Contract electronics assemblers solder boards with leaded components and then trim the leads by hand. The work is slow, tires the wrist and scatters clippings. They need a bench gantry robot with two loading stations. It should trim the leads of one board, at taught points and from any side, while a seated operator reloads the other. Clippings must be collected, not left on the board.

Board types change several times a shift, so the operator must reset a station by hand without special tools. The customer's own technicians carry out repairs. The robot stands indoors among flux residue and copper dust. It must also accept heavier heads and holders later, hence the load ratings.

The maker is a small builder of aluminium bench machinery. It has no moulding or casting equipment, and two fitters do all the assembly.

| Need | Target or limit |
|---|---|
| Volume | 200 a year |
| Cutter travel relative to the boards | 500 mm across both stations, 300 mm fore and aft, 100 mm vertical, 360° turn |
| Speed | 600 mm/s horizontal, 300 mm/s vertical, 360°/s turning |
| Load | 10 kg on each station, 5 kg at the cutter |
| Boards | 30 to 180 mm wide, 80 to 200 mm long, 1 to 2 mm thick |
| Leads | copper up to 1 mm diameter, with air at 0.45 MPa |
| Return to a taught point | within 0.1 mm |
| Space, with moving parts at their limits but without loose leads | 900 mm wide, 700 mm deep, 750 mm high |
| Mass | 75 kg at most |
| Supplies | 230 V, 350 W; shop air at 0.5 MPa through 8 mm tube |
| Emergency stop | one button removes motor power; the loaded head must not drop |

**Design reasoning**

**Two boards, one cutter**

The operator must be able to reload one board while the other is cut, so the stations have to move independently. A bridge that travels over two fixed boards would carry its columns and beam back and forth past the operator's hands. A turntable is the other candidate. Set back to back, the two holders I need would sweep a circle of about 540 mm, which fits. But they could only change places together, and the cutter would still need a fore-and-aft axis. I choose a fixed bridge with the head running across it, and one sliding table per station, 328 mm apart. Each table travels 300 mm and the head 500 mm.

I estimate a table with its board holder at 3.5 kg, so 13.5 kg moves at the rated load. At 5 m/s² that takes 13.5 × 5 = 68 N before friction. The head, at about 5 kg plus 5 kg of load, takes 50 N. I set 100 N as the working force for all three horizontal axes, so one drive kit serves them all.

A screw of 10 mm lead would have to turn at 3600 rpm for 600 mm/s, where a stepper has little torque left. A 15 mm wide toothed belt on a 20-tooth pulley of 3 mm pitch moves 60 mm a turn, so the motor runs at 600 rpm. The torque is 100 × 0.06 / 2π = 0.95 N m, from a 57 mm stepper of 2 N m holding torque. Two belt strands at 100 N each pull 200 N on the motor's shaft, so a bearing beyond the pulley takes about two thirds of it. The idler sits in a fork with a jack screw.

Each table runs on two 12 mm profile rails with four blocks, and the head on two 15 mm rails with four blocks. One rail of each pair lies against a milled shoulder. A loaded table at full speed carries ½ × 13.5 × 0.6² = 2.4 J, so it meets polyurethane buffers on end stops 2 mm beyond its travel.

The columns are 20 × 80 mm sections, bolted and dowelled to the outside of the base, with the beam between them. They are thin in the direction of head travel. With about 43 000 mm⁴ each and 326 mm free height, 100 N sways the bridge 100 × 326³ / (24 × 69 000 × 43 000) = 0.05 mm if the ends are rigid. It springs back at rest, so the controller must let it settle before a cut.

**Lowering and turning the jaws**

The vertical axis needs to hold its load without power. A belt at 60 mm a turn would take 0.8 N m, which means a 57 mm motor and a larger brake on the moving head. I use a 12 mm ball screw of 10 mm lead, turning at 1800 rpm for 300 mm/s. With a slide of about 1.5 kg, the rated load needs 6.5 × (9.8 + 3) = 83 N at 3 m/s². The motor's 0.18 N m at that speed gives 2π × 0.18 × 0.9 / 0.01 = 102 N. The power-off brake of 0.32 N m holds 201 N against a weight of 64 N. A tension spring balances the bare slide near mid-stroke.

For turning, a 42 mm stepper drives the tool shaft directly. A 5 kg load centred on the shaft, within a 40 mm radius, has 0.004 kg m². Reaching 360°/s in 0.2 s takes 0.13 N m, against 0.35 N m rated, so a reducer would only add play. The shaft hangs in two 608 bearings and passes through a bronze bush in the head's floor. The home flag is a half disc. The sensor therefore knows which way home lies and the hoses unwind.

An upright nipper would send the uncut lead up between the blades towards their pivot. I lean it by 35° and use blades with a 55° face, so the edges lie level with the board. The lead then leaves beside the blades, through a slot in the suction nozzle. An ejector draws the clipping through a hose into a clear screw-off cup on the head.

The nipper's 24 mm piston gives 452 mm² × 0.45 MPa = 204 N. Its notch squeezes the blade tails, at 30° to close quickly and then at 12° to cut. The spring takes 44 N, I allow 8 N for the seal, and with friction of 0.17 the edges get (152 / 2) / tan 21.6° × 32 / 22 = 280 N. I reckon 1 mm copper takes 240 N. The piston is 42CrMo4 steel. It is to be hardened to 50 HRC where the tails rub, and the bore hard anodised; neither is in the model yet.

**Holding boards of many widths**

Each holder has a fixed grooved plate and one that slides on two 12 mm rods, locked by a thumb screw. The grooves take boards from 22 to 207 mm wide. Screw clamps would slow every reload, so a twin-rod cylinder on each plate pulls a strip down on the board's edge: 101 mm² × 0.5 MPa = 50 N. A short stop with three places centres boards of 80, 120 and 160 mm over the cylinders. Longer ones go to the end stop.

**Bar, plate and eight dies**

At 200 a year, long pieces of constant section justify extrusion dies: side rails, console, slide beds and covers, columns, beam, front strip and clamp strips, all in 6063. They are sawn and then drilled or milled, so every feature must suit a straight section. Decks, head plates and holder plates are laser-cut 6061, milled only where something seats. Small blocks such as belt clamps and bearing housings are milled 6061. The bottom panel, rear panel and head cover are coated steel sheet. Motors, rails, belts, screw, bearings, blades, cylinders, valves, drivers and supplies are bought.

**Wiring and putting together**

Drivers, supplies and valves sit on a tray in the base. Head cables climb inside the left column, pass through the end of the beam and ride in a cable chain. A smaller chain beside each table carries clamp air. The nipper's tube hangs free for 430 mm, where the lowest position with half a turn needs 400 mm.

The fitters build the base frame, raise the tray into it with the bottom panel, and plug it up from above. The bridge follows, then the decks with their slides, the holders, the rear panel, the head and last the nipper. For service, a side deck lifts off its dowels with its whole station, which bares the electrics.

**Against the brief**

- Volume: no mould or casting is needed. Whether two fitters can build 200 a year isn't shown; their hours per robot have to be worked out.
- Travel: met, at 500, 300 and 100 mm, and 360°.
- Speed: the forces suffice on paper; to be tested with warm motors.
- Loads of 10 and 5 kg: met by the drive and brake figures for centred loads; off-centre loads and wear to be tested.
- Boards: holding is met, in grooves for 22 to 207 mm width, 256 mm long and 2.8 mm high. Access to every lead of a 30 mm board is missed with 1.2 mm stubs: the nipper's body, 28 mm wide, passes 7.5 mm above the board, but the strips stand 25 mm apart and up to 9 mm high. Body or strips must get slimmer.
- 1 mm copper: to be tested. The calculation leaves 17 % in hand with a greased notch, and nothing once friction reaches 0.23 or the blades wear.
- Return within 0.1 mm: to be tested. The steppers have no encoders, so a lost step goes unnoticed until the next homing.
- Space: met without the guard, at about 804 × 600 × 674 mm, with pressure gauge, stop button and table travel.
- Mass: to be weighed with the guard. The estimate of 65 kg is without it and leaves it 10 kg.
- 350 W: to be tested. Full work on three belt axes and the screw is 210 W and the controls take 29 W, which leaves 111 W for losses.
- Emergency stop: cutting motor power is met in the circuit. One contact drops two relays in series in the motor supply's mains feed, closes the brake and vents the nipper. Stopping distance, and any drop before the brake grips, are to be tested. If the head drops, the board must keep the Z driver on until the brake holds.
- Air: the connection is met; the regulator takes 8 mm tube. Whether the nipper keeps 0.45 MPa while the ejector runs is to be measured.
- Reset by hand: met. The width needs only the thumb screw, the short stop a common hex key.
- Repairs by the customer's technicians: access is drawn; lifting out a whole station is to be tried.
- Clippings: capture is to be tested.
- Reloading one board while the other is cut: missed. The tables move independently, but the operator's hands are not safe beside them.

Some weak spots stay open. The tool shaft is slender: at cutting height, 10 N sideways moves the edges at least 0.2 mm. A steady hose pull is taught in with the point, but one that changes by 5 N between visits would use up the 0.1 mm. The change has to be measured, and shaft and bush thickened if it comes near that. The tilt turns about a screw and not about the tip, so any angle other than 35° needs its offset taught. Only covers, block wipers and bearing shields keep dust out. The fan draws copper dust over the electrics through open slots in the bottom panel, which need a filter before release.

One thing I do not accept: nothing yet guards the operator's hands from the moving tables and head. Before release the robot needs an interlocked guard, within the 900 × 700 × 750 mm and the 75 kg, that still lets one board be reloaded while the other is cut. I have to work out a screen between the stations that lets the head cross, a door for each station, and a circuit that holds the open station's table still and keeps the head out of it while the other station works. The stop relays can't do this, as they cut all motors at once. The model does not have this guard yet.

design.py (build123d, millimetres) builds the pieces and their assembly, and ends with product, the parts list, where each made piece names the folder of its shop programs. Its other words: bodies: what moves as one, the first standing still; joins: how the copies of a body hold; joints: a tree, each at 0 in the pose drawn; stops: copies that meet at the end of a range; loops: pins that close a linkage; couples: gears, screws, belts and cables; followers: pushed along until they touch; springs: their two ends; cables: drawn only; order: each copy with the way it comes from, and how far; show: about six seconds of the product at work; yearly: how many are made in a year; spec: the ratings, loads, sizes and flows of such a product; drives: what moves each axis; tools: tool points with their payload; unit: two parts of one bought reducer or screw; tolerances: datums, sizes and fits that matter, by piece. Part 1 of 5:

FILE: design.py
"""Dual-station lead cutting gantry robot: X, Y1, Y2, Z and R axes with an air nipper."""

import math
from functools import cache

from build123d import *


def pm(half, middle=0):
    """Two places, one to each side of a middle."""
    return (middle - half, middle + half)


# Stock
GAUGE_20, GAUGE_18, GAUGE_16, GAUGE_14, GAUGE_11 = 0.91, 1.21, 1.52, 1.9, 3.04
PLATE_5, PLATE_6, PLATE_8, PLATE_10, PLATE_13 = 4.76, 6.35, 7.94, 9.53, 12.7

# Screws and bearings
PITCH = {2.5: 0.45, 3: 0.5, 4: 0.7, 5: 0.8, 6: 1, 8: 1.25}
CLEARANCE = {2.5: 2.9, 3: 3.4, 4: 4.5, 5: 5.5, 6: 6.6, 8: 9}
COUNTERBORE = {3: 6.2, 4: 7.6, 5: 9.5, 6: 11}
HEAD = {2.5: 4.5, 3: 5.5, 4: 7, 5: 8.5, 6: 10}
KEY = {2.5: 2, 3: 2.5, 4: 3, 5: 4, 6: 5}
BEARINGS = {688: (8, 10.6, 16, 5), 608: (8, 12.5, 22, 7)}  # bore, inner ring, outside, width

# Base: origin on the floor, under the middle of the deck's front edge
BASE_HALF, BASE_DEPTH, BASE_Z, DECK_Z = 358, 520, 20, 110
SIDE_W, SIDE_VOID_W, SIDE_VOIDS = 16, 7, ((35, 56), (65, 92))  # voids
DECK_HALF, DECK_SEAM, DECK_UNDER = BASE_HALF - SIDE_W, 42.5, DECK_Z - PLATE_13
SIDE_X, SIDE_WEBS_Z, SIDE_DOWEL_Z = BASE_HALF - SIDE_W / 2, (27.5, 98), 60.5
BAR_W, BAR_H = 19.05, 31.75
BARS_Y, BAR_BOLTS_Z, BAR_BOLT_SINK = (BAR_W / 2, 220, 435), (73, 85.5), 12
DECK_SCREW_INNER_X, DECK_SCREW_SINK, DECK_DOWEL_UP = 70, 6, 8
BULKHEAD_X, BULKHEADS_Y = 318, (458, 490)
CONSOLE_TOP, CONSOLE_NOSE, CONSOLE_CHIN_Z, PLINTH_Y = (-16, DECK_Z), (-54, 80), 48, -44
CONSOLE_WALL, CONSOLE_LIP = 3, 6
CONSOLE_SLOPE = math.degrees(math.atan2(CONSOLE_TOP[1] - CONSOLE_NOSE[1], CONSOLE_TOP[0] - CONSOLE_NOSE[0]))
CONSOLE_PORTS = ((-3, 101), (-48, 51), (-39, 23))
CONSOLE_SCREWS_X, CONSOLE_SCREW_Z, PLINTH_SCREW_Y = (-260, -100, 100, 260), 90, -33
BUTTONS_X, STOP_X, BUTTON_D, STOP_D = (-163, -35, 35, 163), 316, 16, 22
PANEL_Z, PANEL_SCREWS_Y, FEET_Y, REAR_SCREWS_X = BASE_Z - GAUGE_16, (130, 330, 455), (45, 490), (25, 100)
LOOM_HOLES_D, AIR_HOLE_D, PANEL_HOLE_D, GLAND_THREAD, BULKHEAD_THREAD = (19, 12), 13, 5, (12, 1.5), (10, 1)
GLAND_Y, AIR_HOLE_Y, SIDE_HOLE_Z, LOOM_HOLE_Z = 150, 146, 45.5, 78.5
REGULATOR_OUT, REGULATOR_Y, REGULATOR_Z, REGULATOR_SCREW_Y = 25, 290, 94, 21

# Rear panel and electrical tray
REAR_Z, INLET_X, ROCKER_X, IO_X, SOCKETS_X, FAN_X, FAN_HOLES, FAN_T, IO_HOLES = 58, 305, 255, 40, (-40, -80), -270, 25, 15, 31.75
TRAY_HALF, TRAY_Y, STANDOFF_H, WAVE_WASHER_T = 332, (40, 418), 6, 0.5
TRAY_UNDER = PANEL_Z + STANDOFF_H
TRAY_Z = TRAY_UNDER + PLATE_5
TRAY_SCREWS_X, TRAY_SCREWS_Y = (-322, 22, 322), (48, 410)
DRIVERS_X, DRIVER_Y, DRIVER_HOLES, DRIVER_PLUGS_X = range(-278, 171, 112), 340, 56, 48
MOTOR_SUPPLY_AT, MOTOR_SUPPLY_HOLES = (215, 118), (75, 25)
LOGIC_SUPPLY_AT, LOGIC_SUPPLY_HOLES = (282, 250), 27.5
FILTER_AT, FILTER_HOLES = (280, 370), 30
CLIP_RAIL_AT, CLIP_RAIL_HOLES, RELAYS_Y, TERMINALS_Y = (50, 125), 72, (82, 128), 171
VALVES_AT, VALVE_HOLES, VALVES_X, VALVE_PORTS_Z = (-275, 130), 42, (-27, -9, 9, 27), (8, 19)
EARTH_AT, PANEL_EARTH_X, LUG_T = (228, 400), 332, 0.8
BOARD_AT, BOARD_SIZE, BOARD_HOLES, BOARD_T = (-100, 125), (160, 100), (75, 45), 1.6
BOARD_Z = TRAY_UNDER + 10

# Belt drive of X, Y1 and Y2. Its frame: y along the travel toward the motor, z up from the floor of the belt channel.
PULLEY_TEETH, BELT_PITCH, PULLEY_D, FLANGE_D, PULLEY_HOLE_D, PULLEY_SCREW_Z = 20, 3, 18.34, 23, 26, -3.2
BELT_Z, BELT_BACK, FLANGES_Z = (2, 17), 1.2, (0.6, 18.4)
NEMA23_HOLES, NEMA23_PILOT, NEMA23_FLANGE = 47.14 / 2, 38.1, 5  # NEMA 23 face
NEMA17_HOLES, NEMA17_PILOT, NEMA17_SIZE, NEMA17_LENGTH = 31 / 2, 22, 42, 48  # NEMA 17 face
CLAMP_X, CLAMP_HALF, CLAMP_Z, CLAMP_SCREW_X, CLAMP_SCREW_Y, CLAMP_TEETH = (-1, 13.7), 12, (1.5, 19.5), 2.2, 7.5, 7
CLAMP_SLOT_X, CLAMP_SLOT_Z, COMB_BACK, COMB_GROOVE, COMB_SEAT, COMB_SCREW_Y, COMB_SCREW_Z = 5, BELT_Z[1] + 0.2, 5.6, (2, 1.3), 1.5, 6, 8.5
FLAG_Z, FLAG_SCREW_UP, FLAG_REACH = 11, 3, 30
SENSOR_AHEAD, SENSOR_HOLE_X, SENSOR_HOLE_Y, SENSOR_TAB = 27, 4, 6.3, 2
TENSION_HALF, TENSION_Y, TENSION_Z, TENSION_FOOT, TENSION_WEB_Y, TENSION_FORK_Z = 12.5, (-36, 7), (-2, 24), 7, (-16.5, -12.5), (0.1, 18.9)
TENSION_SCREW_X, TENSION_SCREW_Y, TENSION_WASHER_T, TAKE_UP, JACK_Z, JACK_PIN_D = 7.5, -24, 0.8, 2, 2.5, 4
IDLER_PIN_D, IDLER_HUB_D, IDLER_HUB_Z = 6, 8.4, (0.25, 18.75)
STEADY_HALF, STEADY_POST_Y, STEADY_ARM_Z, STEADY_SCREW_X, STEADY_SCREW_Y, STEADY_GRIP, MOTOR_SHAFT_L = 11, (13, 32), (19, 25), 5.5, 26, 8, 40
BUFFERS, BUFFER_GAP = {12: (10, 12), 15: (15, 15)}, 0.5  # diameter and height for each rail size; they stand higher than the rail and meet the block
# rail width, height, hole pitch; block width, length, height, ground clearance, half hole spacing across and along, thread depth
GUIDES = {12: (12, 8, 25, 27, 34.7, 13, 3, 10, 7.5, 3.5), 15: (15, 10, 40, 32, 42.1, 16, 4, 12.5, 10, 4)}  # MGN12C, MGN15C
RAIL_SINK = 4.5

# Y modules, in the belt drive's frame
STATION_X, Y_TRAVEL, Y_MIDDLE, TABLE_Y = 164, 300, BASE_DEPTH / 2, 248
BED_HALF, BED_FLOOR, BED_SEAT, BED_WALL, BED_WALL_Z, CHANNEL_HALF = 43, 2, 4.5, 3, 16.5, 14.5
BED_SCREW_X, BED_SCREWS_Y, BED_SCREW_SINK, BED_PORT = 35.5, (30, 260, 450), 3.2, (32, 1.4)
BED_DOWELS_Y, BED_ACCESS_X, RAIL_SHOULDER = (70, 410), 24, 1.5
Y_COVER_Z, Y_COVER_T, Y_COVER_BEAD, Y_COVER_PORT = 29, 2, 5.5, (40, 26.2)
Y_RAIL_X, Y_RAIL_L, Y_BLOCK_Y, Y_MOTOR_Y, Y_IDLER_Y = 25, 400, 30, 485, 43
SADDLE_Z, SADDLE_T, SADDLE_HALF, SADDLE_HORN, SADDLE_TOP, SADDLE_SCREW_Y = BED_SEAT + GUIDES[12][5], 5, 48, (44, 51), 30, 36
SADDLE_SINK, SADDLE_NOTCH = 2, (11.5, 38)  # the notches pass over idler and pulley in an overrun
OVERRUN, END_STOP_L, END_STOP_SCREWS_Y, END_STOP_GRIP, Y_BUFFER_UP = 2, 30, (12.5, 24), 10, SADDLE_Z + SADDLE_T / 2 - BED_SEAT
TABLE_SIZE, TABLE_HOLES = (190, 150), (17, 32)
Y_RANGE = (Y_MIDDLE - Y_TRAVEL / 2 - TABLE_Y, Y_MIDDLE + Y_TRAVEL / 2 - TABLE_Y)
Y_SENSOR_Y = TABLE_Y + Y_RANGE[0] - SENSOR_AHEAD

# Fixtures: origin on top of the base plate at its inner edge, x outward
FIXTURE_X, FIXTURE_W, FIXTURE_HALF = 39, 250, 98
FIXTURE_Z = DECK_Z + BED_FLOOR + SADDLE_TOP + PLATE_6 + PLATE_8
SPARE_HOLES_X, SPARE_HOLE_Y = (125, 222), 86
OPENINGS = (182, 150)  # inner face of the sliding side plate, left and right
HORN_HALF, HORN_Z, SIDE_TOP, LEDGE_Z, GROOVE_H, GROOVE_DEPTH, SIDE_SCREWS_Y = 128, 66, 86, 80.4, 2.8, 3, (-88, 0, 88)
STRIP_HALF, STRIP_OUT, STRIP_Z, STRIP_T, STRIP_WINDOWS_Y, STRIP_SCREW_Y = 106, 15, 87.2, 4, (-84, -42, 0, 42, 84), 16
CYLINDER_T, CYLINDER_HALF, CYLINDER_Z, CYLINDER_ROD_Y, CLAMP_LIFT = 15, 21, (30, 78), 9, 4
CYLINDER_SCREW_Y, CYLINDER_SCREWS_Z, CYLINDER_PORTS_Z = 17, (47, 62), (38, 71)
ROD_D, ROD_Y, ROD_Z, ROD_PILOT, POST_X, POST_HALF, POST_H, POST_SCREW_Y = 12, 71, 19, 2, 232, 12, 30, 7
BUSHING_D, BUSHING_L, BUSHING_FLANGE, BUSHING_HOLES, BUSHING_PLATE = 21, 30, 6, 16, (42, 27)  # LMH12
BOARD_STOP_Y, BOARD_STOP_Z, WORK_Y, WORK_DEPTH, SPLITTER_AT = 122, 74, -127, 80, (243, 91)
LEAD_D, LEAD_H, STUB_H = 0.8, 5, 1.2
SHORT_STOPS_Y, STOP_HALF = (46, 66, 86), HORN_HALF - BOARD_STOP_Y  # places of the stop that sets boards of 80, 120 and 160 over the clamp cylinders
FLARE, FLARE_L = 1.5, 4  # lead-in at the grooves' mouths
WORK_TO_STOP = SHORT_STOPS_Y[0] - STOP_HALF - WORK_Y - WORK_DEPTH

# Bridge. The beam is drawn in the belt drive's frame: x up, y to the left, z to the front.
COLUMN_W, COLUMN_Y, BRIDGE_TOP, COLUMN_BOLTS_Y, COLUMN_BOLT_SINK = 20, (335, 415), 520, (364, 407.5), 7
COLUMN_VOID_Y, COLUMN_WAYS_Y, COLUMN_WAY_DEPTH = (346, 357.5), ((370.5, 384), (391, 400)), 15
COLUMN_STRIP_Y, COLUMN_STRIP_SCREW_Y, COLUMN_STRIP_SCREWS_Z, COLUMN_CAP_SCREWS_Y = (347, 403), 387.5, (122, 424), (340.5, 387.5)
BEAM_HALF, BEAM_FLOOR_Y, BEAM_LIP, BEAM_SEAT, BEAM_WALL, BEAM_WEB, BEAM_MOTOR_WALL = 42, 381.5, 36.5, 21.5, 3, 8, 9.5
BEAM_Z, BEAM_BACK, BEAM_BOLT_X = BRIDGE_TOP - BEAM_HALF, BEAM_FLOOR_Y - COLUMN_Y[1], 34
FRONT_STRIP_Z, FRONT_STRIP_EDGE, FRONT_STRIP_CROWN, FRONT_SCREW_X, FRONT_SCREWS_Z, FRONT_SCREW_GRIP = (440, 509), 2.5, 6, 373, (458, 492), 3
X_TRAVEL, X_RAIL_X, X_RAIL_L, X_BLOCK_Y, X_MOTOR_Y, X_IDLER_Y = 500, 22, 615, 33.5, 322, -315
CARRIAGE_Z, CARRIAGE_T, CARRIAGE_HALF, CARRIAGE_HORN, CARRIAGE_SINK = BEAM_SEAT + GUIDES[15][5], 8, 48, (39, 52), 3.5
HEAD_SCREW_UP, HEAD_SCREW_ACROSS, HEAD_SCREW_SINK = 46.5, 33, 5.5
LOOM_X, LOOM_Y, CABLE_PLATE_X, CABLE_PLATE_HOLES = -291, 375.5, -319, 5
BEAM_SLOT, HEAD_SLOT = (7, 14.6), (4, 13)  # slots for the loom: half the distance of their centres, width

# Head: origin on the R axis, level with the cover's lower edge
TOOL_X, TOOL_Y, HEAD_Z, HEAD_MIDDLE, HEAD_HALF, HEAD_FRONT, HEAD_H, HEAD_BEND = -95, 250, 426, 14, 42, -30, 243, 10
BACK_Y, HEAD_INSIDE = 66, HEAD_HALF - GAUGE_18
BACK_REAR, BACK_HALF = BACK_Y + PLATE_10, HEAD_INSIDE - 0.3
COVER_SCREWS_Z, CUP_SCREWS_Z, FLOOR_SCREWS_X = (20, 135), (178, 203), (-8, 22)
Z_TRAVEL, Z_RAIL_X, Z_RAIL_L, Z_BLOCKS_Z, Z_SCREW_AT, Z_LEAD = 100, -5, 175, (149.5, 188.5), (33, 44), 10
Z_DOWN = 30  # the slide is drawn at the top of its stroke, and placed this far below it
Z_RANGE = (Z_DOWN - Z_TRAVEL - 1, Z_DOWN + 1)  # from buffer to buffer
Z_RAIL_Z = sum(Z_BLOCKS_Z) / 2 - Z_TRAVEL / 2
SLIDE_HALF, SLIDE_TOP, SLIDE_T, SLIDE_SINK, SLIDE_REAR = 14, 205, 8, 3, BACK_Y - GUIDES[12][5]
SLIDE_FRONT = SLIDE_REAR - SLIDE_T
CARRIER_Z, THRUST_Z, PAIR_SCREW_X, BELL_H, BEARING_PROUD, BEARING_LIP = (111, 133), (143, 158), 8.5, 29, 2, 1.5
MOTOR_SCREW_GRIP, NUT_D, NUT_FLANGE, NUT_HOLES, COUPLING_UP, BACK_SINK = 41, 24, 8, 16, 6.5, 4.5
Z_MOTOR_L, BRAKE_D, BRAKE_L = 40, 39, 14
SPRING_Y, SPRING_POSTS_Z, SPRING_POST_D = 34, (138, 236), 4
Z_SPRING = dict(wire=1.2, outer=16, active_coils=33, free_length=63, fitted_length=SPRING_POSTS_Z[1] - SPRING_POSTS_Z[0] - SPRING_POST_D + Z_DOWN)
Z_SENSOR_AT, Z_FLAG_SCREWS_Z, HEAD_LOOM_AT = (-19.5, 218), (165.5, 172.5), (4.5, 224)
R_POST_X, R_POST_SCREWS_Y, R_POST_SINK, R_FLAG_Z, R_FLAG_VANE, R_FLAG_R, R_SENSOR_Z = 26, (-7, 1), 8, 211, (7, 8.5), 19, 218.7
SHAFT_D, SHAFT_END = 9.45, Z_DOWN - 71
SHAFT_FLAT, SHAFT_FLAT_L, KEY_PIN_D = 3.5, 26, 3  # a pin across the shaft clamp lies on this flat and stops at its end, which sets the tool's angle and height
BUSH_BORE, BUSH_D, BUSH_FLANGE, BUSH_SCREW_X, BUSH_FLOAT = 9.55, 12.7, 2, 11, 0.5  # the bush floats until the shaft has set it at the bottom of the stroke
CUP_AT, CUP_Z, CUP_RIM_Z, CUP_TOP, CUP_D, CUP_PORT_Z, CUP_PORT_OUT, CUP_HOLES = (-73, 30), 91, 185, 241, 66, 229, 36, 10.5
X_RANGE = (-X_TRAVEL / 2 - TOOL_X, X_TRAVEL / 2 - TOOL_X)
CARRIAGE_Y = -(TOOL_X + HEAD_MIDDLE)
X_SENSOR_Y = CARRIAGE_Y - X_RANGE[1] - SENSOR_AHEAD

# Tool: origin between the cutting edges, on the R axis. The nipper's own frame has z along its body and x toward its lower side.
TIP_Z, TILT, TILT_RANGE = 294, 35, 10
BITE, BLADE_FACE = 1.5, 90 - TILT  # the lead stands this far behind the jaws' tip; the edges lie level with the board
SHAFT_CLAMP_HALF, SHAFT_CLAMP_Z, PINCH_Y, PINCH_Z, PINCH_SINK, PINCH_SLIT, ARM_T, ARM_REACH = 9, (67, 93), -9.5, (74, 86), 4, 1.2, 6, 32
TILT_PIVOT, TILT_LOCK_R, TILT_LOCK_ANGLE = (16, 73.5), 13, 50
NIPPER_HALF, NIPPER_SIDE, NIPPER_Z, NOSE_HALF, FORK_Z, BORE_D, BORE_FLOOR = 14, 14, (15, 77), 8, 38, 24, 42
NIPPER_HOLE_X, NIPPER_HOLES_Z, CAP_H, CAP_SPIGOT, CAP_HOLES = 11.5, (48, 65), 11, 1, (11, 11)
ARM_Y = NIPPER_SIDE + PLATE_6
HOLDER_SPARE_X, HOLDER_SPARES_Z, CAP_SEAM_UP, CAP_SEAM = -19.5, (62, 72), 2, (0.8, 0.4)
BLADE_HALF, BLADE_W, JAW_PIVOT_Z, JAW_SWING, TAIL_END, TAIL_R, JAW_SPRING_Z = 3.5, 5.5, 22, 5.2, (1.7, 54), 1.5, 33
FORK_HALF = BLADE_HALF + 0.05
PISTON_Z, PISTON_HEAD_Z, PISTON_D, PISTON_NOSE_D, PISTON_SEAL_Z, STROKE = (53, 76), 65, 23.6, 14.4, 70.5, 8.25
BANDS_Z, BAND_W, BAND_SEAT_D, SEAL_SEAT_D, SPRING_POCKET_D, PIVOT_D, CAP_SEAL_DEPTH, BORE_LEAD_IN = (66, 72.5), 2.5, 20.9, 21.4, 21.5, 4, 0.8, 0.3
PISTON_STOP_Z = PISTON_HEAD_Z - STROKE - 0.3  # the piston lands here just after the edges have met
NOTCH = ((6.75, PISTON_Z[0]), (4.3, 57.25), (2.8, 64.3))  # half width and z: 30 degrees to close on the lead, then 12 degrees to cut it
PISTON_SPRING = dict(wire=1.5, outer=19.5, active_coils=4, free_length=34.5, fitted_length=PISTON_HEAD_Z - BORE_FLOOR)  # 25 N at rest, 44 N shut
JAW_SPRING = dict(wire=0.35, outer=3, active_coils=8, free_length=10, fitted_length=8)
NOZZLE_Z, NOZZLE_MOUTH, NOZZLE_BAR_X, NOZZLE_SCREW_AT, NOZZLE_LUG, NOZZLE_L, NOZZLE_SEAT = 7.5, -4, (-19, -15), (-10.5, 36), 3, 24, 8
NOZZLE_SLOT = (4, 9)  # width and depth: the lead stands in it whatever its length, and those ahead pass under it up to 8 high

# Cable chains: link pitch, width, links in the bend; then links that always lie, that lift, that come down, that always ride
X_CHAIN, Y_CHAIN = (20, 30, 7, 14, 4, 9, 1), (18, 16, 5, 5, 5, 4, 7)
CHAIN_RADII = {X_CHAIN: 38, Y_CHAIN: 25}  # the tightest bends that the links allow
CHAIN_HALF, CHAIN_WALL, X_BEND_X, Y_BEND_Y, Y_CHAIN_X = 7.5, 1.5, 95, 100, 300
X_BRACKET_SCREWS_X, X_BRACKET_SCREW_Z, Y_BRACKET_HOLES = (-16, 7), 166, 6
X_CHAIN_RISE, Y_CHAIN_RISE = (chain[0] / math.sin(math.pi / 2 / chain[2]) for chain in (X_CHAIN, Y_CHAIN))
X_ANCHOR_X = X_BEND_X - (X_CHAIN[3] + X_CHAIN[4] - 0.5) * X_CHAIN[0]
X_TOW_X = X_BEND_X - (X_CHAIN[5] + X_CHAIN[6] - 0.5) * X_CHAIN[0]
Y_ANCHOR_Y = Y_BEND_Y + (Y_CHAIN[3] + Y_CHAIN[4] - 0.5) * Y_CHAIN[0]
Y_TOW_Y = Y_BEND_Y + (Y_CHAIN[5] + Y_CHAIN[6] - 0.5) * Y_CHAIN[0]

# Turned pieces: (diameter, z) from the lower end up
IDLER = ((FLANGE_D, 0.6), (FLANGE_D, 1.6), (PULLEY_D, 1.6), (PULLEY_D, 17.4), (FLANGE_D, 17.4), (FLANGE_D, 18.4))
R_SHAFT = ((8.5, SHAFT_END), (SHAFT_D, SHAFT_END + 0.5), (SHAFT_D, CARRIER_Z[0] + BEARING_LIP), (8, CARRIER_Z[0] + BEARING_LIP),
           (8, 138.7), (6.6, 139.4), (6, 139.4), (6, 148), (5, 148.5))
NOZZLE = ((10, 0), (10, 11), (8.03, 11), (8.03, 15), (7.8, 15.5), (7.8, NOZZLE_L))
PISTON = ((PISTON_NOSE_D, PISTON_Z[0]), (PISTON_NOSE_D, PISTON_HEAD_Z), (PISTON_D, PISTON_HEAD_Z), (PISTON_D, PISTON_Z[1] - 0.3), (PISTON_D - 0.6, PISTON_Z[1]))
PISTON_GROOVES = ((SEAL_SEAT_D, pm(1, PISTON_SEAL_Z)), *((BAND_SEAT_D, (z, z + BAND_W)) for z in BANDS_Z))  # guide bands to ISO 10766
R_THREAD_Z, NOZZLE_BORE, SPACER_BORE, SPACER_D = (133.5, 139.4), 6.2, 8.1, 12
OUTER_SPACER = (18.5, 21.9)


# Seats and features. A seat is a place on a face; its z points out of the metal.

UP, DOWN, FRONT, REAR, RIGHT, LEFT = (0, 0, 1), (0, 0, -1), (0, -1, 0), (0, 1, 0), (1, 0, 0), (-1, 0, 0)
FACING = {UP: (0, 0, 0), DOWN: (180, 0, 0), FRONT: (90, 0, 0), REAR: (-90, 0, 0), RIGHT: (0, 90, 0), LEFT: (0, -90, 0)}
CUT = Mode.SUBTRACT
STANDING, HANGING = (Align.CENTER, Align.CENTER, Align.MIN), (Align.CENTER, Align.CENTER, Align.MAX)


def seats(way, x=0, y=0, z=0):
    """Seats that face one way, at every combination of the given x, y and z."""
    xs, ys, zs = (v if isinstance(v, (tuple, list, range)) else (v,) for v in (x, y, z))
    return [Location((a, b, c), FACING[way]) for a in xs for b in ys for c in zs]


def within(frames, places):
    return [frame * place for frame in frames for place in places]


def raised(places, by):
    return within(places, [Pos(0, 0, by)])


def block(x, y, z, mode=Mode.ADD):
    with Locations((sum(x) / 2, sum(y) / 2, sum(z) / 2)):
        Box(abs(x[1] - x[0]), abs(y[1] - y[0]), abs(z[1] - z[0]), mode=mode)


def boss(places, d, height):
    with Locations(*places):
        Cylinder(d / 2, height, align=STANDING)


def drill(places, d, depth, lead_in=0, point=False):
    with Locations(*places):
        Cylinder(d / 2, depth, align=HANGING, mode=CUT)
        if lead_in:
            Cone(d / 2, d / 2 + lead_in, lead_in, align=HANGING, mode=CUT)
    if point:
        with Locations(*raised(places, -depth)):
            Cone(0, d / 2, 0.3 * d, align=HANGING, mode=CUT)


def tap(places, m, depth):
    """Blind threads, with the core hole two pitches deeper."""
    drill(places, m, depth)
    drill(places, m - PITCH[m], depth + 2 * PITCH[m], point=True)


def clear(places, m, depth, sink=0):
    """Clearance holes, counterbored by sink."""
    drill(places, CLEARANCE[m], depth)
    if sink:
        drill(places, COUNTERBORE[m], sink)


def countersink(places, m, depth):
    """Clearance holes for ISO 10642 heads."""
    drill(places, CLEARANCE[m], depth, lead_in=(2.24 * m - CLEARANCE[m]) / 2)


def outline(corners, radius=0):
    """A polygon; a third number at a corner is its own radius."""
    points = [c[:2] for c in corners]
    turning = sum(a[0] * b[1] - b[0] * a[1] for a, b in zip(points, points[1:] + points[:1]))
    with BuildSketch() as sketch:
        Polygon(*(points if turning > 0 else points[::-1]), align=None)
        for corner in corners:
            if r := (corner[2] if len(corner) > 2 else radius):
                fillet(sketch.vertices().sort_by_distance((*corner[:2], 0))[0], r)
    return sketch.sketch


def oblong(u, v, radius=0):
    return outline([(u[0], v[0]), (u[1], v[0]), (u[1], v[1]), (u[0], v[1])], radius)


def slot(a, b, width):
    with BuildSketch() as sketch:
        SlotCenterPoint(((a[0] + b[0]) / 2, (a[1] + b[1]) / 2), b, width)
    return sketch.sketch


def hexagon(flats):
    with BuildSketch() as sketch:
        RegularPolygon(flats / 2, 6, major_radius=False)
    return sketch.sketch


def symmetric(half):
    """The corners of a whole outline from those of its right half."""
    return [*half, *((-c[0], *c[1:]) for c in reversed(half))]


def along_x(sketch, x, mode=Mode.ADD):
    """Extrudes a sketch in (y, z)."""
    extrude(Plane.YZ.offset(min(x)) * sketch, abs(x[1] - x[0]), dir=RIGHT, mode=mode)


def along_y(sketch, y, mode=Mode.ADD):
    """Extrudes a sketch in (x, z)."""
    extrude(Plane.XZ.offset(-min(y)) * sketch, abs(y[1] - y[0]), dir=REAR, mode=mode)


def along_z(sketch, z, mode=Mode.ADD):
    """Extrudes a sketch in (x, y)."""
    extrude(Plane.XY.offset(min(z)) * sketch, abs(z[1] - z[0]), dir=UP, mode=mode)


def turned(profile, bore=0, mode=Mode.ADD):
    """Revolves (diameter, z) points about z."""
    section = outline([(bore / 2, profile[0][1]), *((p[0] / 2, *p[1:]) for p in profile), (bore / 2, profile[-1][1])])
    revolve(Plane.XZ * section, Axis.Z, mode=mode)


def ring(bore, d, z):
    turned(((d, z[0]), (d, z[1])), bore)


def shelf(t, reach, drop, y):
    """A bent angle: one leg hangs on a wall at x = 0, the other stands out with its top at z = 0."""
    along_y(outline([(0, 0, 2 * t), (reach, 0), (reach, -t), (t, -t, t), (t, -drop), (0, -drop)]), y)


def polar(centre, radius, angle):
    return (centre[0] + radius * math.cos(math.radians(angle)), centre[1] + radius * math.sin(math.radians(angle)))


def rail_holes(size, length, every=1):
    """Seats under a rail that lies along y, counted from both ends."""
    pitch = GUIDES[size][2]
    count = int((length - 10) // pitch) + 1
    return seats(UP, 0, [(k - (count - 1) / 2) * pitch for k in range(count) if min(k, count - 1 - k) % every == 0])


def block_holes(size):
    """Seats on top of a guide block."""
    return seats(UP, pm(GUIDES[size][7]), pm(GUIDES[size][8]), GUIDES[size][5])


def buffer_seats(size, length):
    return seats(UP, 0, pm(length / 2 + BUFFER_GAP + BUFFERS[size][0] / 2))


# Frames of the groups
STATIONS = seats(UP, pm(STATION_X), 0, DECK_Z + BED_FLOOR)
TABLES = within(STATIONS, [Pos(0, TABLE_Y, 0)])
FIXTURES = [Location((-FIXTURE_X, TABLE_Y, FIXTURE_Z), (0, 0, 180)), Location((FIXTURE_X, TABLE_Y, FIXTURE_Z))]
SLIDERS = [fixture * Location((opening + PLATE_8, 0, 0), (0, 0, 180)) for fixture, opening in zip(FIXTURES, OPENINGS)]
SIDES = [FIXTURES[0], SLIDERS[0], FIXTURES[1], SLIDERS[1]]
BEAM = Location(Plane((0, BEAM_FLOOR_Y, BEAM_Z), x_dir=UP, z_dir=FRONT))
CARRIAGE = BEAM * Pos(0, CARRIAGE_Y, 0)
HEAD_FRAME = Pos(TOOL_X, TOOL_Y, HEAD_Z)
SLIDE_FRAME = HEAD_FRAME * Pos(0, 0, -Z_DOWN)
TOOL = Pos(TOOL_X, TOOL_Y, TIP_Z)
LEAN = Pos(-BITE, 0, 0) * Rot(0, TILT, 0) * Pos(BLADE_HALF, 0, 0)
NIPPER = TOOL * LEAN
SLOPE = Location((0, (CONSOLE_TOP[0] + CONSOLE_NOSE[0]) / 2, (CONSOLE_TOP[1] + CONSOLE_NOSE[1]) / 2), (CONSOLE_SLOPE, 0, 0))

# Seats that two pieces share
SENSOR_HOLES = seats(UP, pm(SENSOR_HOLE_X), SENSOR_HOLE_Y)
TENSION_HOLES = seats(UP, pm(TENSION_SCREW_X), TENSION_SCREW_Y)
JACK_PIN, STEADY_HOLES = seats(UP, 0, TENSION_SCREW_Y), seats(UP, pm(STEADY_SCREW_X), STEADY_SCREW_Y)
Y_IDLER, X_IDLER, Y_PULLEY, X_PULLEY = (seats(UP, 0, y) for y in (Y_IDLER_Y, X_IDLER_Y, Y_MOTOR_Y, X_MOTOR_Y))
COMB_HOLES = seats(LEFT, COMB_BACK, pm(COMB_SCREW_Y), COMB_SCREW_Z)
PULLEY_SCREWS = seats(RIGHT, 9, 0, PULLEY_SCREW_Z) + seats(REAR, 0, 9, PULLEY_SCREW_Z)
END_STOPS = [Location((x, Y_MIDDLE + end * (Y_TRAVEL / 2 + SADDLE_HALF + OVERRUN + BUFFERS[12][1]), BED_SEAT), (0, 0, 90 - 90 * end)) for x in pm(Y_RAIL_X) for end in pm(1)]
END_STOP_HOLES = seats(UP, 0, END_STOP_SCREWS_Y)
CLAMP_HOLES = seats(UP, CLAMP_SCREW_X, pm(CLAMP_SCREW_Y), CLAMP_Z[1])
FLAG_HOLES = seats(LEFT, CLAMP_X[0], 0, pm(FLAG_SCREW_UP, FLAG_Z))
Y_RAILS, Y_BLOCKS = seats(UP, pm(Y_RAIL_X), Y_MIDDLE, BED_SEAT), seats(UP, pm(Y_RAIL_X), pm(Y_BLOCK_Y), BED_SEAT)
X_RAILS, X_BLOCKS = seats(UP, pm(X_RAIL_X), -HEAD_MIDDLE, BEAM_SEAT), seats(UP, pm(X_RAIL_X), pm(X_BLOCK_Y), BEAM_SEAT)
Z_RAILS, Z_BLOCKS = seats(FRONT, Z_RAIL_X, BACK_Y, Z_RAIL_Z), seats(FRONT, Z_RAIL_X, BACK_Y, Z_BLOCKS_Z)
Y_SENSOR, X_SENSOR = ([Location((0, y, 0), (0, 0, 180))] for y in (Y_SENSOR_Y, X_SENSOR_Y))
Z_SENSOR, R_SENSOR = seats(FRONT, Z_SENSOR_AT[0], BACK_Y, Z_SENSOR_AT[1]), within(seats(LEFT, R_POST_X, 0, R_SENSOR_Z), [Rot(0, 0, 180)])
SENSOR_LEAD = seats(UP, 0, -4.5)
BED_HOLES, BED_DOWELS = seats(UP, pm(BED_SCREW_X), BED_SCREWS_Y, BED_SEAT), seats(UP, BED_SCREW_X, BED_DOWELS_Y, BED_SEAT)
# One rail of each pair lies against a milled shoulder; the other is tightened as the carriage is run along it.
Y_SHOULDER_X, X_SHOULDER_X = Y_RAIL_X - GUIDES[12][0] / 2, -X_RAIL_X - GUIDES[15][0] / 2
HORN_HOLES = seats(UP, pm(sum(SADDLE_HORN) / 2), pm(SADDLE_SCREW_Y), SADDLE_TOP)
CYLINDER_HOLES = seats(LEFT, 0, pm(CYLINDER_SCREW_Y), CYLINDER_SCREWS_Z)
CYLINDER_PORTS = seats(FRONT, -CYLINDER_T / 2, -CYLINDER_HALF, CYLINDER_PORTS_Z)
STRIP_HOLES = seats(UP, -CYLINDER_T / 2, pm(STRIP_SCREW_Y), STRIP_Z)
HEAD_HOLES = seats(REAR, pm(HEAD_SCREW_ACROSS, HEAD_MIDDLE), BACK_REAR, pm(HEAD_SCREW_UP, BEAM_Z - HEAD_Z))
HEAD_DOWELS = seats(REAR, HEAD_MIDDLE, BACK_REAR, pm(HEAD_SCREW_UP, BEAM_Z - HEAD_Z))
FLOOR_HOLES = seats(REAR, FLOOR_SCREWS_X, BACK_Y, PLATE_8 / 2)
THRUST_HOLES = seats(REAR, pm(PAIR_SCREW_X, Z_SCREW_AT[0]), BACK_Y, sum(THRUST_Z) / 2)
CARRIER_HOLES = seats(REAR, pm(PAIR_SCREW_X, Z_RAIL_X), SLIDE_FRONT, pm(5.5, sum(CARRIER_Z) / 2))
Z_FLAG_HOLES = seats(LEFT, Z_RAIL_X - SLIDE_HALF, SLIDE_FRONT + SLIDE_T / 2, Z_FLAG_SCREWS_Z)
R_POST_HOLES = seats(DOWN, R_POST_X + PLATE_8 / 2, R_POST_SCREWS_Y, CARRIER_Z[0])
NUT_SEATS = seats(UP, Z_SCREW_AT[0], pm(NUT_HOLES, Z_SCREW_AT[1]), CARRIER_Z[1])
PINCH_HOLES = seats(LEFT, -SHAFT_CLAMP_HALF, PINCH_Y, PINCH_Z)
KEY_PIN = seats(LEFT, -SHAFT_CLAMP_HALF, SHAFT_FLAT + KEY_PIN_D / 2 + 0.02, HEAD_Z - Z_DOWN + SHAFT_END + SHAFT_FLAT_L - KEY_PIN_D / 2 - TIP_Z)
TILT_HOLES = [seats(REAR, x, ARM_Y, z)[0] for x, z in (TILT_PIVOT, polar(TILT_PIVOT, TILT_LOCK_R, TILT_LOCK_ANGLE))]
NIPPER_HOLES = seats(REAR, pm(NIPPER_HOLE_X), NIPPER_SIDE, NIPPER_HOLES_Z)
CAP_SEATS = seats(UP, pm(CAP_HOLES[0]), pm(CAP_HOLES[1]), NIPPER_Z[1])
NOZZLE_SCREW = seats(REAR, NOZZLE_SCREW_AT[0], NIPPER_SIDE, NOZZLE_SCREW_AT[1])
DECK_SCREWS = (*((x, BARS_Y[0]) for x in pm(BED_ACCESS_X, STATION_X)), *((Y_CHAIN_X, y) for y in BARS_Y[1:]), (DECK_SCREW_INNER_X, BARS_Y[2]))
DECK_HOLES = [[Pos(side * x, y, DECK_Z) for x, y in DECK_SCREWS] for side in pm(1)]
DECK_DOWELS_X, DECK_DOWELS_Y = (-STATION_X, 0, STATION_X), BARS_Y[::2]
PANEL_HOLES = seats(DOWN, pm(SIDE_X), PANEL_SCREWS_Y, PANEL_Z) + seats(DOWN, CONSOLE_SCREWS_X, PLINTH_SCREW_Y, PANEL_Z)
REAR_FACE = BASE_DEPTH + GAUGE_16
REAR_HOLES = seats(REAR, pm(SIDE_X), REAR_FACE, SIDE_WEBS_Z) + seats(REAR, [x for half in REAR_SCREWS_X for x in pm(half)], REAR_FACE, DECK_Z - PLATE_13 / 2)
FAN_SEATS, IO_SEATS = seats(REAR, pm(FAN_HOLES, FAN_X), REAR_FACE, pm(FAN_HOLES, REAR_Z)), seats(REAR, pm(IO_HOLES, IO_X), REAR_FACE, REAR_Z)
DRIVER_SEATS = seats(UP, DRIVERS_X, pm(DRIVER_HOLES, DRIVER_Y), TRAY_Z)
FILTER_SEATS = seats(UP, pm(FILTER_HOLES, FILTER_AT[0]), FILTER_AT[1], TRAY_Z)
CLIP_RAIL_SEATS = seats(UP, CLIP_RAIL_AT[0], pm(CLIP_RAIL_HOLES, CLIP_RAIL_AT[1]), TRAY_Z)
VALVE_SEATS = seats(UP, pm(VALVE_HOLES, VALVES_AT[0]), VALVES_AT[1], TRAY_Z)
MOTOR_SUPPLY_SEATS = seats(DOWN, pm(MOTOR_SUPPLY_HOLES[0], MOTOR_SUPPLY_AT[0]), pm(MOTOR_SUPPLY_HOLES[1], MOTOR_SUPPLY_AT[1]), TRAY_UNDER)
LOGIC_SUPPLY_SEATS = seats(DOWN, LOGIC_SUPPLY_AT[0], pm(LOGIC_SUPPLY_HOLES, LOGIC_SUPPLY_AT[1]), TRAY_UNDER)
BOARD_SEATS = seats(UP, (-BOARD_HOLES[0], 0, BOARD_HOLES[0]), pm(BOARD_HOLES[1]))


# Base

def side_rail():
    """The right side rail, with the holes that both sides have."""
    with BuildPart() as rail:
        along_y(oblong((DECK_HALF, BASE_HALF), (BASE_Z, DECK_Z), 0.8), (0, BASE_DEPTH))
        for void in SIDE_VOIDS:
            along_y(oblong(pm(SIDE_VOID_W / 2, SIDE_X), void, 1.5), (0, BASE_DEPTH), CUT)
        t_slot = symmetric([(2.5, 0), (2.5, -2), (4.5, -2), (4.5, -5.5)])
        along_y(outline([(SIDE_X + x, DECK_Z + z) for x, z in t_slot]), (0, BASE_DEPTH), CUT)
        clear(seats(RIGHT, BASE_HALF, BARS_Y, BAR_BOLTS_Z), 6, SIDE_W, BAR_BOLT_SINK)
        drill(seats(RIGHT, BASE_HALF, COLUMN_BOLTS_Y, SIDE_WEBS_Z), 6, SIDE_W)
        drill(seats(RIGHT, BASE_HALF, COLUMN_BOLTS_Y, SIDE_DOWEL_Z), 4.98, SIDE_W, 0.3)
        tap(seats(DOWN, SIDE_X, PANEL_SCREWS_Y, BASE_Z), 4, 8)
        tap(seats(DOWN, SIDE_X, FEET_Y, BASE_Z), 8, 9.5)
        tap(seats(REAR, SIDE_X, BASE_DEPTH, SIDE_WEBS_Z), 4, 8)
    return rail.part


@cache
def make_right_side_rail():
    with BuildPart() as rail:
        add(side_rail())
        drill(seats(RIGHT, BASE_HALF, GLAND_Y, SIDE_HOLE_Z), GLAND_THREAD[0], SIDE_W)
    return rail.part


@cache
def make_left_side_rail():
    with BuildPart() as rail:
        mirror(side_rail(), Plane.YZ)
        drill(seats(LEFT, -BASE_HALF, AIR_HOLE_Y, SIDE_HOLE_Z), AIR_HOLE_D, SIDE_W)  # air line
        for way, d in zip(COLUMN_WAYS_Y, LOOM_HOLES_D):
            drill(seats(LEFT, -BASE_HALF, sum(way) / 2, LOOM_HOLE_Z), d, SIDE_W)  # looms to the bridge
        tap(seats(LEFT, -BASE_HALF, pm(REGULATOR_SCREW_Y, REGULATOR_Y), SIDE_DOWEL_Z), 4, 8.5)
    return rail.part


@cache
def make_cross_bar():
    with BuildPart() as bar:
        block(pm(DECK_HALF), pm(BAR_W / 2), (DECK_UNDER - BAR_H, DECK_UNDER))
        tap(seats(LEFT, -DECK_HALF, 0, BAR_BOLTS_Z) + seats(RIGHT, DECK_HALF, 0, BAR_BOLTS_Z), 6, 14)
        tap(seats(UP, sorted({side * x for x, _ in DECK_SCREWS for side in pm(1)}), 0, DECK_UNDER), 5, 11)
        drill(seats(UP, DECK_DOWELS_X, 0, DECK_UNDER), 4.98, BAR_H, 0.3)
        clear(seats(REAR, CONSOLE_SCREWS_X, BAR_W / 2, CONSOLE_SCREW_Z), 4, BAR_W)
    return bar.part


def side_deck(side):
    """A deck section, which lifts off the electrics with its Y module; side is -1 for the left, 1 for the right."""
    station = seats(UP, side * STATION_X, 0, DECK_Z)
    with BuildPart() as deck:
        block((side * (DECK_SEAM + 0.2), side * (DECK_HALF - 0.3)), (0.3, BASE_DEPTH), (DECK_UNDER, DECK_Z))
        clear(DECK_HOLES[side > 0], 5, PLATE_13, DECK_SCREW_SINK)
        drill(within(station, seats(UP, 0, DECK_DOWELS_Y)), 5.02, PLATE_13)
        drill(within(station, raised(BED_DOWELS, -BED_SEAT) + within(Y_IDLER, JACK_PIN)), 3.98, PLATE_13, 0.3)
        drill(seats(DOWN, side * STATION_X, Y_MOTOR_Y, DECK_UNDER), NEMA23_PILOT + 0.4, PLATE_13)
        drill(seats(DOWN, pm(NEMA23_HOLES, side * STATION_X), pm(NEMA23_HOLES, Y_MOTOR_Y), DECK_UNDER), 4, PLATE_13)
        drill(within(station, raised(BED_HOLES, -BED_SEAT) + within(Y_SENSOR, SENSOR_HOLES)), 3, PLATE_13)
        drill(within(station, within(Y_IDLER, TENSION_HOLES) + within(Y_PULLEY, STEADY_HOLES)), 4, PLATE_13)
        drill(within(station, within(Y_SENSOR, SENSOR_LEAD)), 7, PLATE_13)
        drill(seats(UP, side * Y_CHAIN_X, Y_ANCHOR_Y, DECK_Z), 3, PLATE_13)
        drill(seats(UP, side * BULKHEAD_X, BULKHEADS_Y, DECK_Z), BULKHEAD_THREAD[0], PLATE_13)
        tap(seats(REAR, side * REAR_SCREWS_X[1], BASE_DEPTH, DECK_Z - PLATE_13 / 2), 4, 8)
    return deck.part


@cache
def make_left_deck():
    return side_deck(-1)


@cache
def make_right_deck():
    return side_deck(1)


@cache
def make_middle_deck():
    with BuildPart() as deck:
        block(pm(DECK_SEAM - 0.2), (0.3, BASE_DEPTH), (DECK_UNDER, DECK_Z))
        drill(seats(DOWN, 0, DECK_DOWELS_Y, DECK_UNDER), CLEARANCE[5], DECK_DOWEL_UP + 1, point=True)
        tap(seats(REAR, pm(REAR_SCREWS_X[0]), BASE_DEPTH, DECK_Z - PLATE_13 / 2), 4, 8)
    return deck.part


CONSOLE_OUTSIDE = [(0, DECK_Z), (*CONSOLE_TOP, 2), (*CONSOLE_NOSE, 2), (CONSOLE_NOSE[0], CONSOLE_CHIN_Z, 1), (PLINTH_Y, CONSOLE_CHIN_Z, 1), (PLINTH_Y, BASE_Z, 1)]


@cache
def make_console():
    mitre = CONSOLE_WALL * math.tan(math.radians(CONSOLE_SLOPE / 2)), CONSOLE_WALL * math.tan(math.radians(45 - CONSOLE_SLOPE / 2))
    nose, plinth, lip_end, flange_end = CONSOLE_NOSE[0] + CONSOLE_WALL, PLINTH_Y + CONSOLE_WALL, PLINTH_SCREW_Y + 6, CONSOLE_SCREW_Z - 6
    inside = [(lip_end, BASE_Z), (lip_end, BASE_Z + CONSOLE_LIP), (plinth, BASE_Z + CONSOLE_LIP), (plinth, CONSOLE_CHIN_Z + CONSOLE_LIP),
              (nose, CONSOLE_CHIN_Z + CONSOLE_LIP), (nose, CONSOLE_NOSE[1] - mitre[1]), (CONSOLE_TOP[0] + mitre[0], DECK_Z - CONSOLE_WALL),
              (-CONSOLE_LIP, DECK_Z - CONSOLE_WALL), (-CONSOLE_LIP, flange_end), (0, flange_end)]
    with BuildPart() as console:
        along_x(outline(CONSOLE_OUTSIDE + inside, 0.6), pm(BASE_HALF))
        drill(within([SLOPE], seats(UP, BUTTONS_X)), BUTTON_D + 0.5, CONSOLE_WALL + 0.1)
        drill(within([SLOPE], seats(UP, STOP_X)), STOP_D + 0.5, CONSOLE_WALL + 0.1)
        drill(seats(REAR, CONSOLE_SCREWS_X, 0, CONSOLE_SCREW_Z) + seats(DOWN, CONSOLE_SCREWS_X, PLINTH_SCREW_Y, BASE_Z), 4, CONSOLE_LIP)
        for y, z in CONSOLE_PORTS:
            tap(seats(LEFT, -BASE_HALF, y, z) + seats(RIGHT, BASE_HALF, y, z), 3, 7.5)
    return console.part


@cache
def make_console_cap():
    with BuildPart() as cap:
        along_x(outline(CONSOLE_OUTSIDE + [(0, BASE_Z)], 1), pm(GAUGE_14 / 2))
        for y, z in CONSOLE_PORTS:
            drill(seats(RIGHT, GAUGE_14 / 2, y, z), 3.3, GAUGE_14)
    return cap.part


@cache
def make_bottom_panel():
    with BuildPart() as panel:
        along_z(oblong(pm(BASE_HALF), (PLINTH_Y + 1, BASE_DEPTH), 2), (PANEL_Z, BASE_Z))
        drill(PANEL_HOLES, PANEL_HOLE_D, GAUGE_16)
        for x in pm(SIDE_X):
            for y in FEET_Y:  # the panel comes off past the feet
                along_z(oblong(pm(15, x), pm(15, y), 6), (PANEL_Z, BASE_Z), CUT)
        drill(seats(DOWN, TRAY_SCREWS_X, TRAY_SCREWS_Y, PANEL_Z), 7.1, GAUGE_16)
        for x in range(130, 320, 12):  # air inlet
            along_z(slot((x, -10), (x, 30), 4), (PANEL_Z, BASE_Z), CUT)
    return panel.part


@cache
def make_rear_panel():
    sheet = (BASE_DEPTH, REAR_FACE)
    with BuildPart() as panel:
        along_y(oblong(pm(BASE_HALF), (PANEL_Z, DECK_Z - 0.3), 2), sheet)
        drill(REAR_HOLES, PANEL_HOLE_D, GAUGE_16)
        clear(FAN_SEATS + seats(REAR, PANEL_EARTH_X, REAR_FACE, REAR_Z), 4, GAUGE_16)
        clear(IO_SEATS, 3, GAUGE_16)
        drill(seats(REAR, SOCKETS_X, REAR_FACE, REAR_Z), BUTTON_D + 0.3, GAUGE_16)
        for x, half_w, half_h in ((INLET_X, 13.7, 15.7), (ROCKER_X, 9.6, 6.45), (IO_X, 28, 6)):  # IEC C14, rocker, D-sub 37
            along_y(oblong(pm(half_w, x), pm(half_h, REAR_Z)), sheet, CUT)
        for step in range(-21, 22, 7):  # fan outlet
            half = math.sqrt(25 ** 2 - step ** 2)
            along_y(slot((FAN_X - half, REAR_Z + step), (FAN_X + half, REAR_Z + step), 4), sheet, CUT)
    return panel.part


@cache
def make_tray():
    with BuildPart() as tray:
        along_z(oblong(pm(TRAY_HALF), TRAY_Y, 4), (TRAY_UNDER, TRAY_Z))
        clear(seats(UP, TRAY_SCREWS_X, TRAY_SCREWS_Y, TRAY_Z) + MOTOR_SUPPLY_SEATS, 4, PLATE_5)
        clear(LOGIC_SUPPLY_SEATS, 3, PLATE_5)
        drill(DRIVER_SEATS + FILTER_SEATS + CLIP_RAIL_SEATS + VALVE_SEATS + seats(UP, *EARTH_AT, TRAY_Z), 4, PLATE_5)
        drill(within(seats(UP, *BOARD_AT, TRAY_Z), BOARD_SEATS), 4.2, PLATE_5)
    return tray.part


@cache
def make_motion_board():
    with BuildPart() as board:
        along_z(oblong(pm(BOARD_SIZE[0] / 2), pm(BOARD_SIZE[1] / 2)), (0, BOARD_T))
        drill(raised(BOARD_SEATS, BOARD_T), 3.2, BOARD_T)
    return board.part


@cache
def make_regulator_bracket():
    with BuildPart() as bracket:
        shelf(GAUGE_11, REGULATOR_OUT + 15, REGULATOR_Z - SIDE_DOWEL_Z + 8, pm(REGULATOR_SCREW_Y + 7))
        for side in pm(1):
            along_z(outline([(12, side * 29), (REGULATOR_OUT + 16, side * 29), (REGULATOR_OUT + 16, side * 9)]), (-GAUGE_11, 0), CUT)
        drill(seats(UP, REGULATOR_OUT), 20.5, GAUGE_11)
        clear(seats(LEFT, 0, pm(REGULATOR_SCREW_Y), SIDE_DOWEL_Z - REGULATOR_Z), 4, GAUGE_11)
    return bracket.part


# Belt drives

@cache
def make_belt_clamp():
    """Goes on the slack belt before the saddle: two set screws sit in the comb, and press it and both ends of the belt against the outer wall."""
    wall = CLAMP_SLOT_X - CLAMP_X[0]
    with BuildPart() as clamp:
        along_z(oblong(CLAMP_X, pm(CLAMP_HALF), 2.5), CLAMP_Z)
        block((CLAMP_SLOT_X, PULLEY_D / 2 + BELT_BACK), pm(CLAMP_HALF), (CLAMP_Z[0], CLAMP_SLOT_Z), CUT)
        tap(CLAMP_HOLES, 3, 6.5)
        drill(FLAG_HOLES, 3, wall)
        drill(raised(COMB_HOLES, COMB_BACK - CLAMP_X[0]), 4, wall)
    return clamp.part


COMB_GROOVES_Y = [(k - (CLAMP_TEETH - 1) / 2) * BELT_PITCH for k in range(CLAMP_TEETH)]


@cache
def make_belt_comb():
    with BuildPart() as comb:
        block((COMB_BACK, PULLEY_D / 2), pm(CLAMP_HALF), BELT_Z)
        for y in COMB_GROOVES_Y:
            block((PULLEY_D / 2 - COMB_GROOVE[1], PULLEY_D / 2), pm(COMB_GROOVE[0] / 2, y), BELT_Z, CUT)
        drill(COMB_HOLES, 4.1, COMB_SEAT)
    return comb.part


@cache
def make_home_flag():
    with BuildPart() as flag:
        along_x(oblong((-FLAG_REACH, 4), pm(FLAG_SCREW_UP + 3, FLAG_Z), 1), (CLAMP_X[0] - GAUGE_20, CLAMP_X[0]))
        clear(raised(FLAG_HOLES, GAUGE_20), 3, GAUGE_20)
    return flag.part


def tension_way():
    """The pocket in the channel's floor that guides a tension block."""
    return oblong(pm(TENSION_HALF + 0.15), (TENSION_Y[0] - TAKE_UP - 0.2, TENSION_Y[1] + TAKE_UP + 0.2), 5)


@cache
def make_tension_block():
    """A fork that holds the idler's pin at both ends. Its jack screw bears on a pin in the floor, and draws the belt to 100 N a strand."""
    foot = (TENSION_Z[0], TENSION_FOOT)
    with BuildPart() as tensioner:
        along_z(oblong(pm(TENSION_HALF), TENSION_Y, 5), TENSION_Z)
        block(pm(TENSION_HALF), (TENSION_Y[0], TENSION_WEB_Y[0]), (TENSION_FOOT, TENSION_Z[1]), CUT)
        block(pm(TENSION_HALF), (TENSION_WEB_Y[1], TENSION_Y[1]), TENSION_FORK_Z, CUT)
        drill(seats(UP, 0, 0, TENSION_Z[1]), IDLER_PIN_D - 0.02, TENSION_Z[1] - TENSION_Z[0], 0.3)
        for x in (0, *pm(TENSION_SCREW_X)):
            along_z(slot(*((x, y) for y in pm(TAKE_UP, TENSION_SCREW_Y)), CLEARANCE[4]), foot, CUT)
        drill(seats(FRONT, 0, TENSION_Y[0], JACK_Z), 4, TENSION_SCREW_Y - TENSION_Y[0])
    return tensioner.part

@cache
def make_pulley_steady():
    """Carries the motor's shaft beyond the pulley, and takes two thirds of the belt's pull. It is tightened where the shaft sets it, before the belt is drawn."""
    top, (outside, width) = seats(UP, 0, 0, STEADY_ARM_Z[1]), BEARINGS[688][2:]
    with BuildPart() as steady:
        along_z(outline(symmetric([(STEADY_HALF, -STEADY_HALF, 6), (STEADY_HALF, STEADY_POST_Y[1], 1)])), (0, STEADY_ARM_Z[1]))
        block(pm(STEADY_HALF), (-STEADY_HALF, STEADY_POST_Y[0]), (0, STEADY_ARM_Z[0]), CUT)
        drill(top, outside - 0.01, width, 0.3)
        drill(top, 13, STEADY_ARM_Z[1] - STEADY_ARM_Z[0])
        clear(within(top, STEADY_HOLES), 4, STEADY_ARM_Z[1], STEADY_ARM_Z[1] - STEADY_GRIP)
    return steady.part


# Y modules

@cache
def make_y_bed():
    wall, depth = BED_HALF - BED_WALL, BED_SEAT + BED_FLOOR
    section = symmetric([(BED_HALF, -BED_FLOOR), (BED_HALF, BED_WALL_Z), (wall, BED_WALL_Z), (wall, BED_SEAT), (CHANNEL_HALF, BED_SEAT), (CHANNEL_HALF, 0)])
    with BuildPart() as bed:
        along_y(outline(section, 0.6), (0, BASE_DEPTH))
        block((CHANNEL_HALF + 1, Y_SHOULDER_X), (0, BASE_DEPTH), (BED_SEAT, BED_SEAT + RAIL_SHOULDER))
        clear(BED_HOLES, 3, depth, BED_SCREW_SINK)
        drill(within(Y_RAILS, rail_holes(12, Y_RAIL_L, 2)), 3, depth)
        drill(within(Y_RAILS, buffer_seats(12, Y_RAIL_L)), 4, depth)
        drill(seats(UP, 0, Y_MOTOR_Y), PULLEY_HOLE_D, BED_FLOOR)
        along_z(Y_IDLER[0] * tension_way(), (-BED_FLOOR, 0), CUT)
        clear(within(Y_PULLEY, STEADY_HOLES), 4, BED_FLOOR)
        drill(within(END_STOPS, END_STOP_HOLES), 4, depth)
        drill(BED_DOWELS, 4.02, depth)
        drill(seats(UP, pm(BED_ACCESS_X), BARS_Y[0], BED_SEAT), 9.2, depth)  # reach the deck's screws
        clear(within(Y_SENSOR, SENSOR_HOLES), 3, BED_FLOOR)
        drill(within(Y_SENSOR, SENSOR_LEAD), 7, BED_FLOOR)
        tap(seats(FRONT, pm(BED_PORT[0]), 0, BED_PORT[1]) + seats(REAR, pm(BED_PORT[0]), BASE_DEPTH, BED_PORT[1]), 3, 7.5)
    return bed.part


@cache
def make_y_cover():
    bead, under = Y_COVER_Z - Y_COVER_BEAD, Y_COVER_Z - Y_COVER_T
    with BuildPart() as cover:
        along_y(outline(symmetric([(BED_HALF, Y_COVER_Z, 1.5), (BED_HALF, bead), (BED_HALF - 6, bead), (BED_HALF - 6, under)]), 0.6), (0, BASE_DEPTH))
        tap(seats(FRONT, pm(Y_COVER_PORT[0]), 0, Y_COVER_PORT[1]) + seats(REAR, pm(Y_COVER_PORT[0]), BASE_DEPTH, Y_COVER_PORT[1]), 3, 7.5)
    return cover.part


END_PLATE_HOLES = [seat for x, z in (BED_PORT, Y_COVER_PORT) for seat in seats(FRONT, pm(x), -GAUGE_16, z)]


@cache
def make_y_end_plate():
    with BuildPart() as plate:
        along_y(oblong(pm(BED_HALF), (0.2 - BED_FLOOR, Y_COVER_Z + 0.2), 1.5), (-GAUGE_16, 0))
        clear(END_PLATE_HOLES, 3, GAUGE_16)
    return plate.part


@cache
def make_saddle():
    with BuildPart() as saddle:
        block(pm(SADDLE_HORN[1]), pm(SADDLE_HALF), (SADDLE_Z, SADDLE_TOP))
        block(pm(SADDLE_HORN[0]), pm(SADDLE_HALF), (SADDLE_Z + SADDLE_T, SADDLE_TOP), CUT)
        along_z(oblong((CLAMP_X[0] - 0.15, CLAMP_X[1] + 0.15), pm(CLAMP_HALF + 0.15), 2.5), (SADDLE_Z, CLAMP_Z[1]), CUT)
        clear(raised(within(Y_BLOCKS, block_holes(12)), SADDLE_T), 3, SADDLE_T, SADDLE_SINK)
        for end in pm(1):
            along_z(oblong(pm(SADDLE_NOTCH[0]), (end * SADDLE_NOTCH[1], end * 2 * SADDLE_HALF), 8), (SADDLE_Z, SADDLE_TOP), CUT)
        countersink(raised(CLAMP_HOLES, SADDLE_Z + SADDLE_T - CLAMP_Z[1]), 3, SADDLE_T)
        drill(HORN_HOLES, 4, SADDLE_TOP - SADDLE_Z)
    return saddle.part


@cache
def make_end_stop():
    """Backs a buffer that the saddle meets end on."""
    height = Y_BUFFER_UP + BUFFERS[12][0] / 2
    with BuildPart() as stop:
        block(pm(PLATE_10 / 2), (0, END_STOP_L), (0, END_STOP_GRIP))
        block(pm(PLATE_10 / 2), (0, 8), (0, height))
        drill(seats(FRONT, 0, 0, Y_BUFFER_UP), 4, 8)
        clear(raised(END_STOP_HOLES, END_STOP_GRIP), 4, END_STOP_GRIP)
    return stop.part


@cache
def make_table_plate():
    with BuildPart() as plate:
        along_z(oblong(pm(TABLE_SIZE[0] / 2), pm(TABLE_SIZE[1] / 2), 4), (SADDLE_TOP, SADDLE_TOP + PLATE_6))
        countersink(raised(HORN_HOLES, PLATE_6), 4, PLATE_6)
        drill(seats(UP, pm(TABLE_HOLES[0]), pm(TABLE_HOLES[1]), SADDLE_TOP + PLATE_6), 5, PLATE_6)
    return plate.part
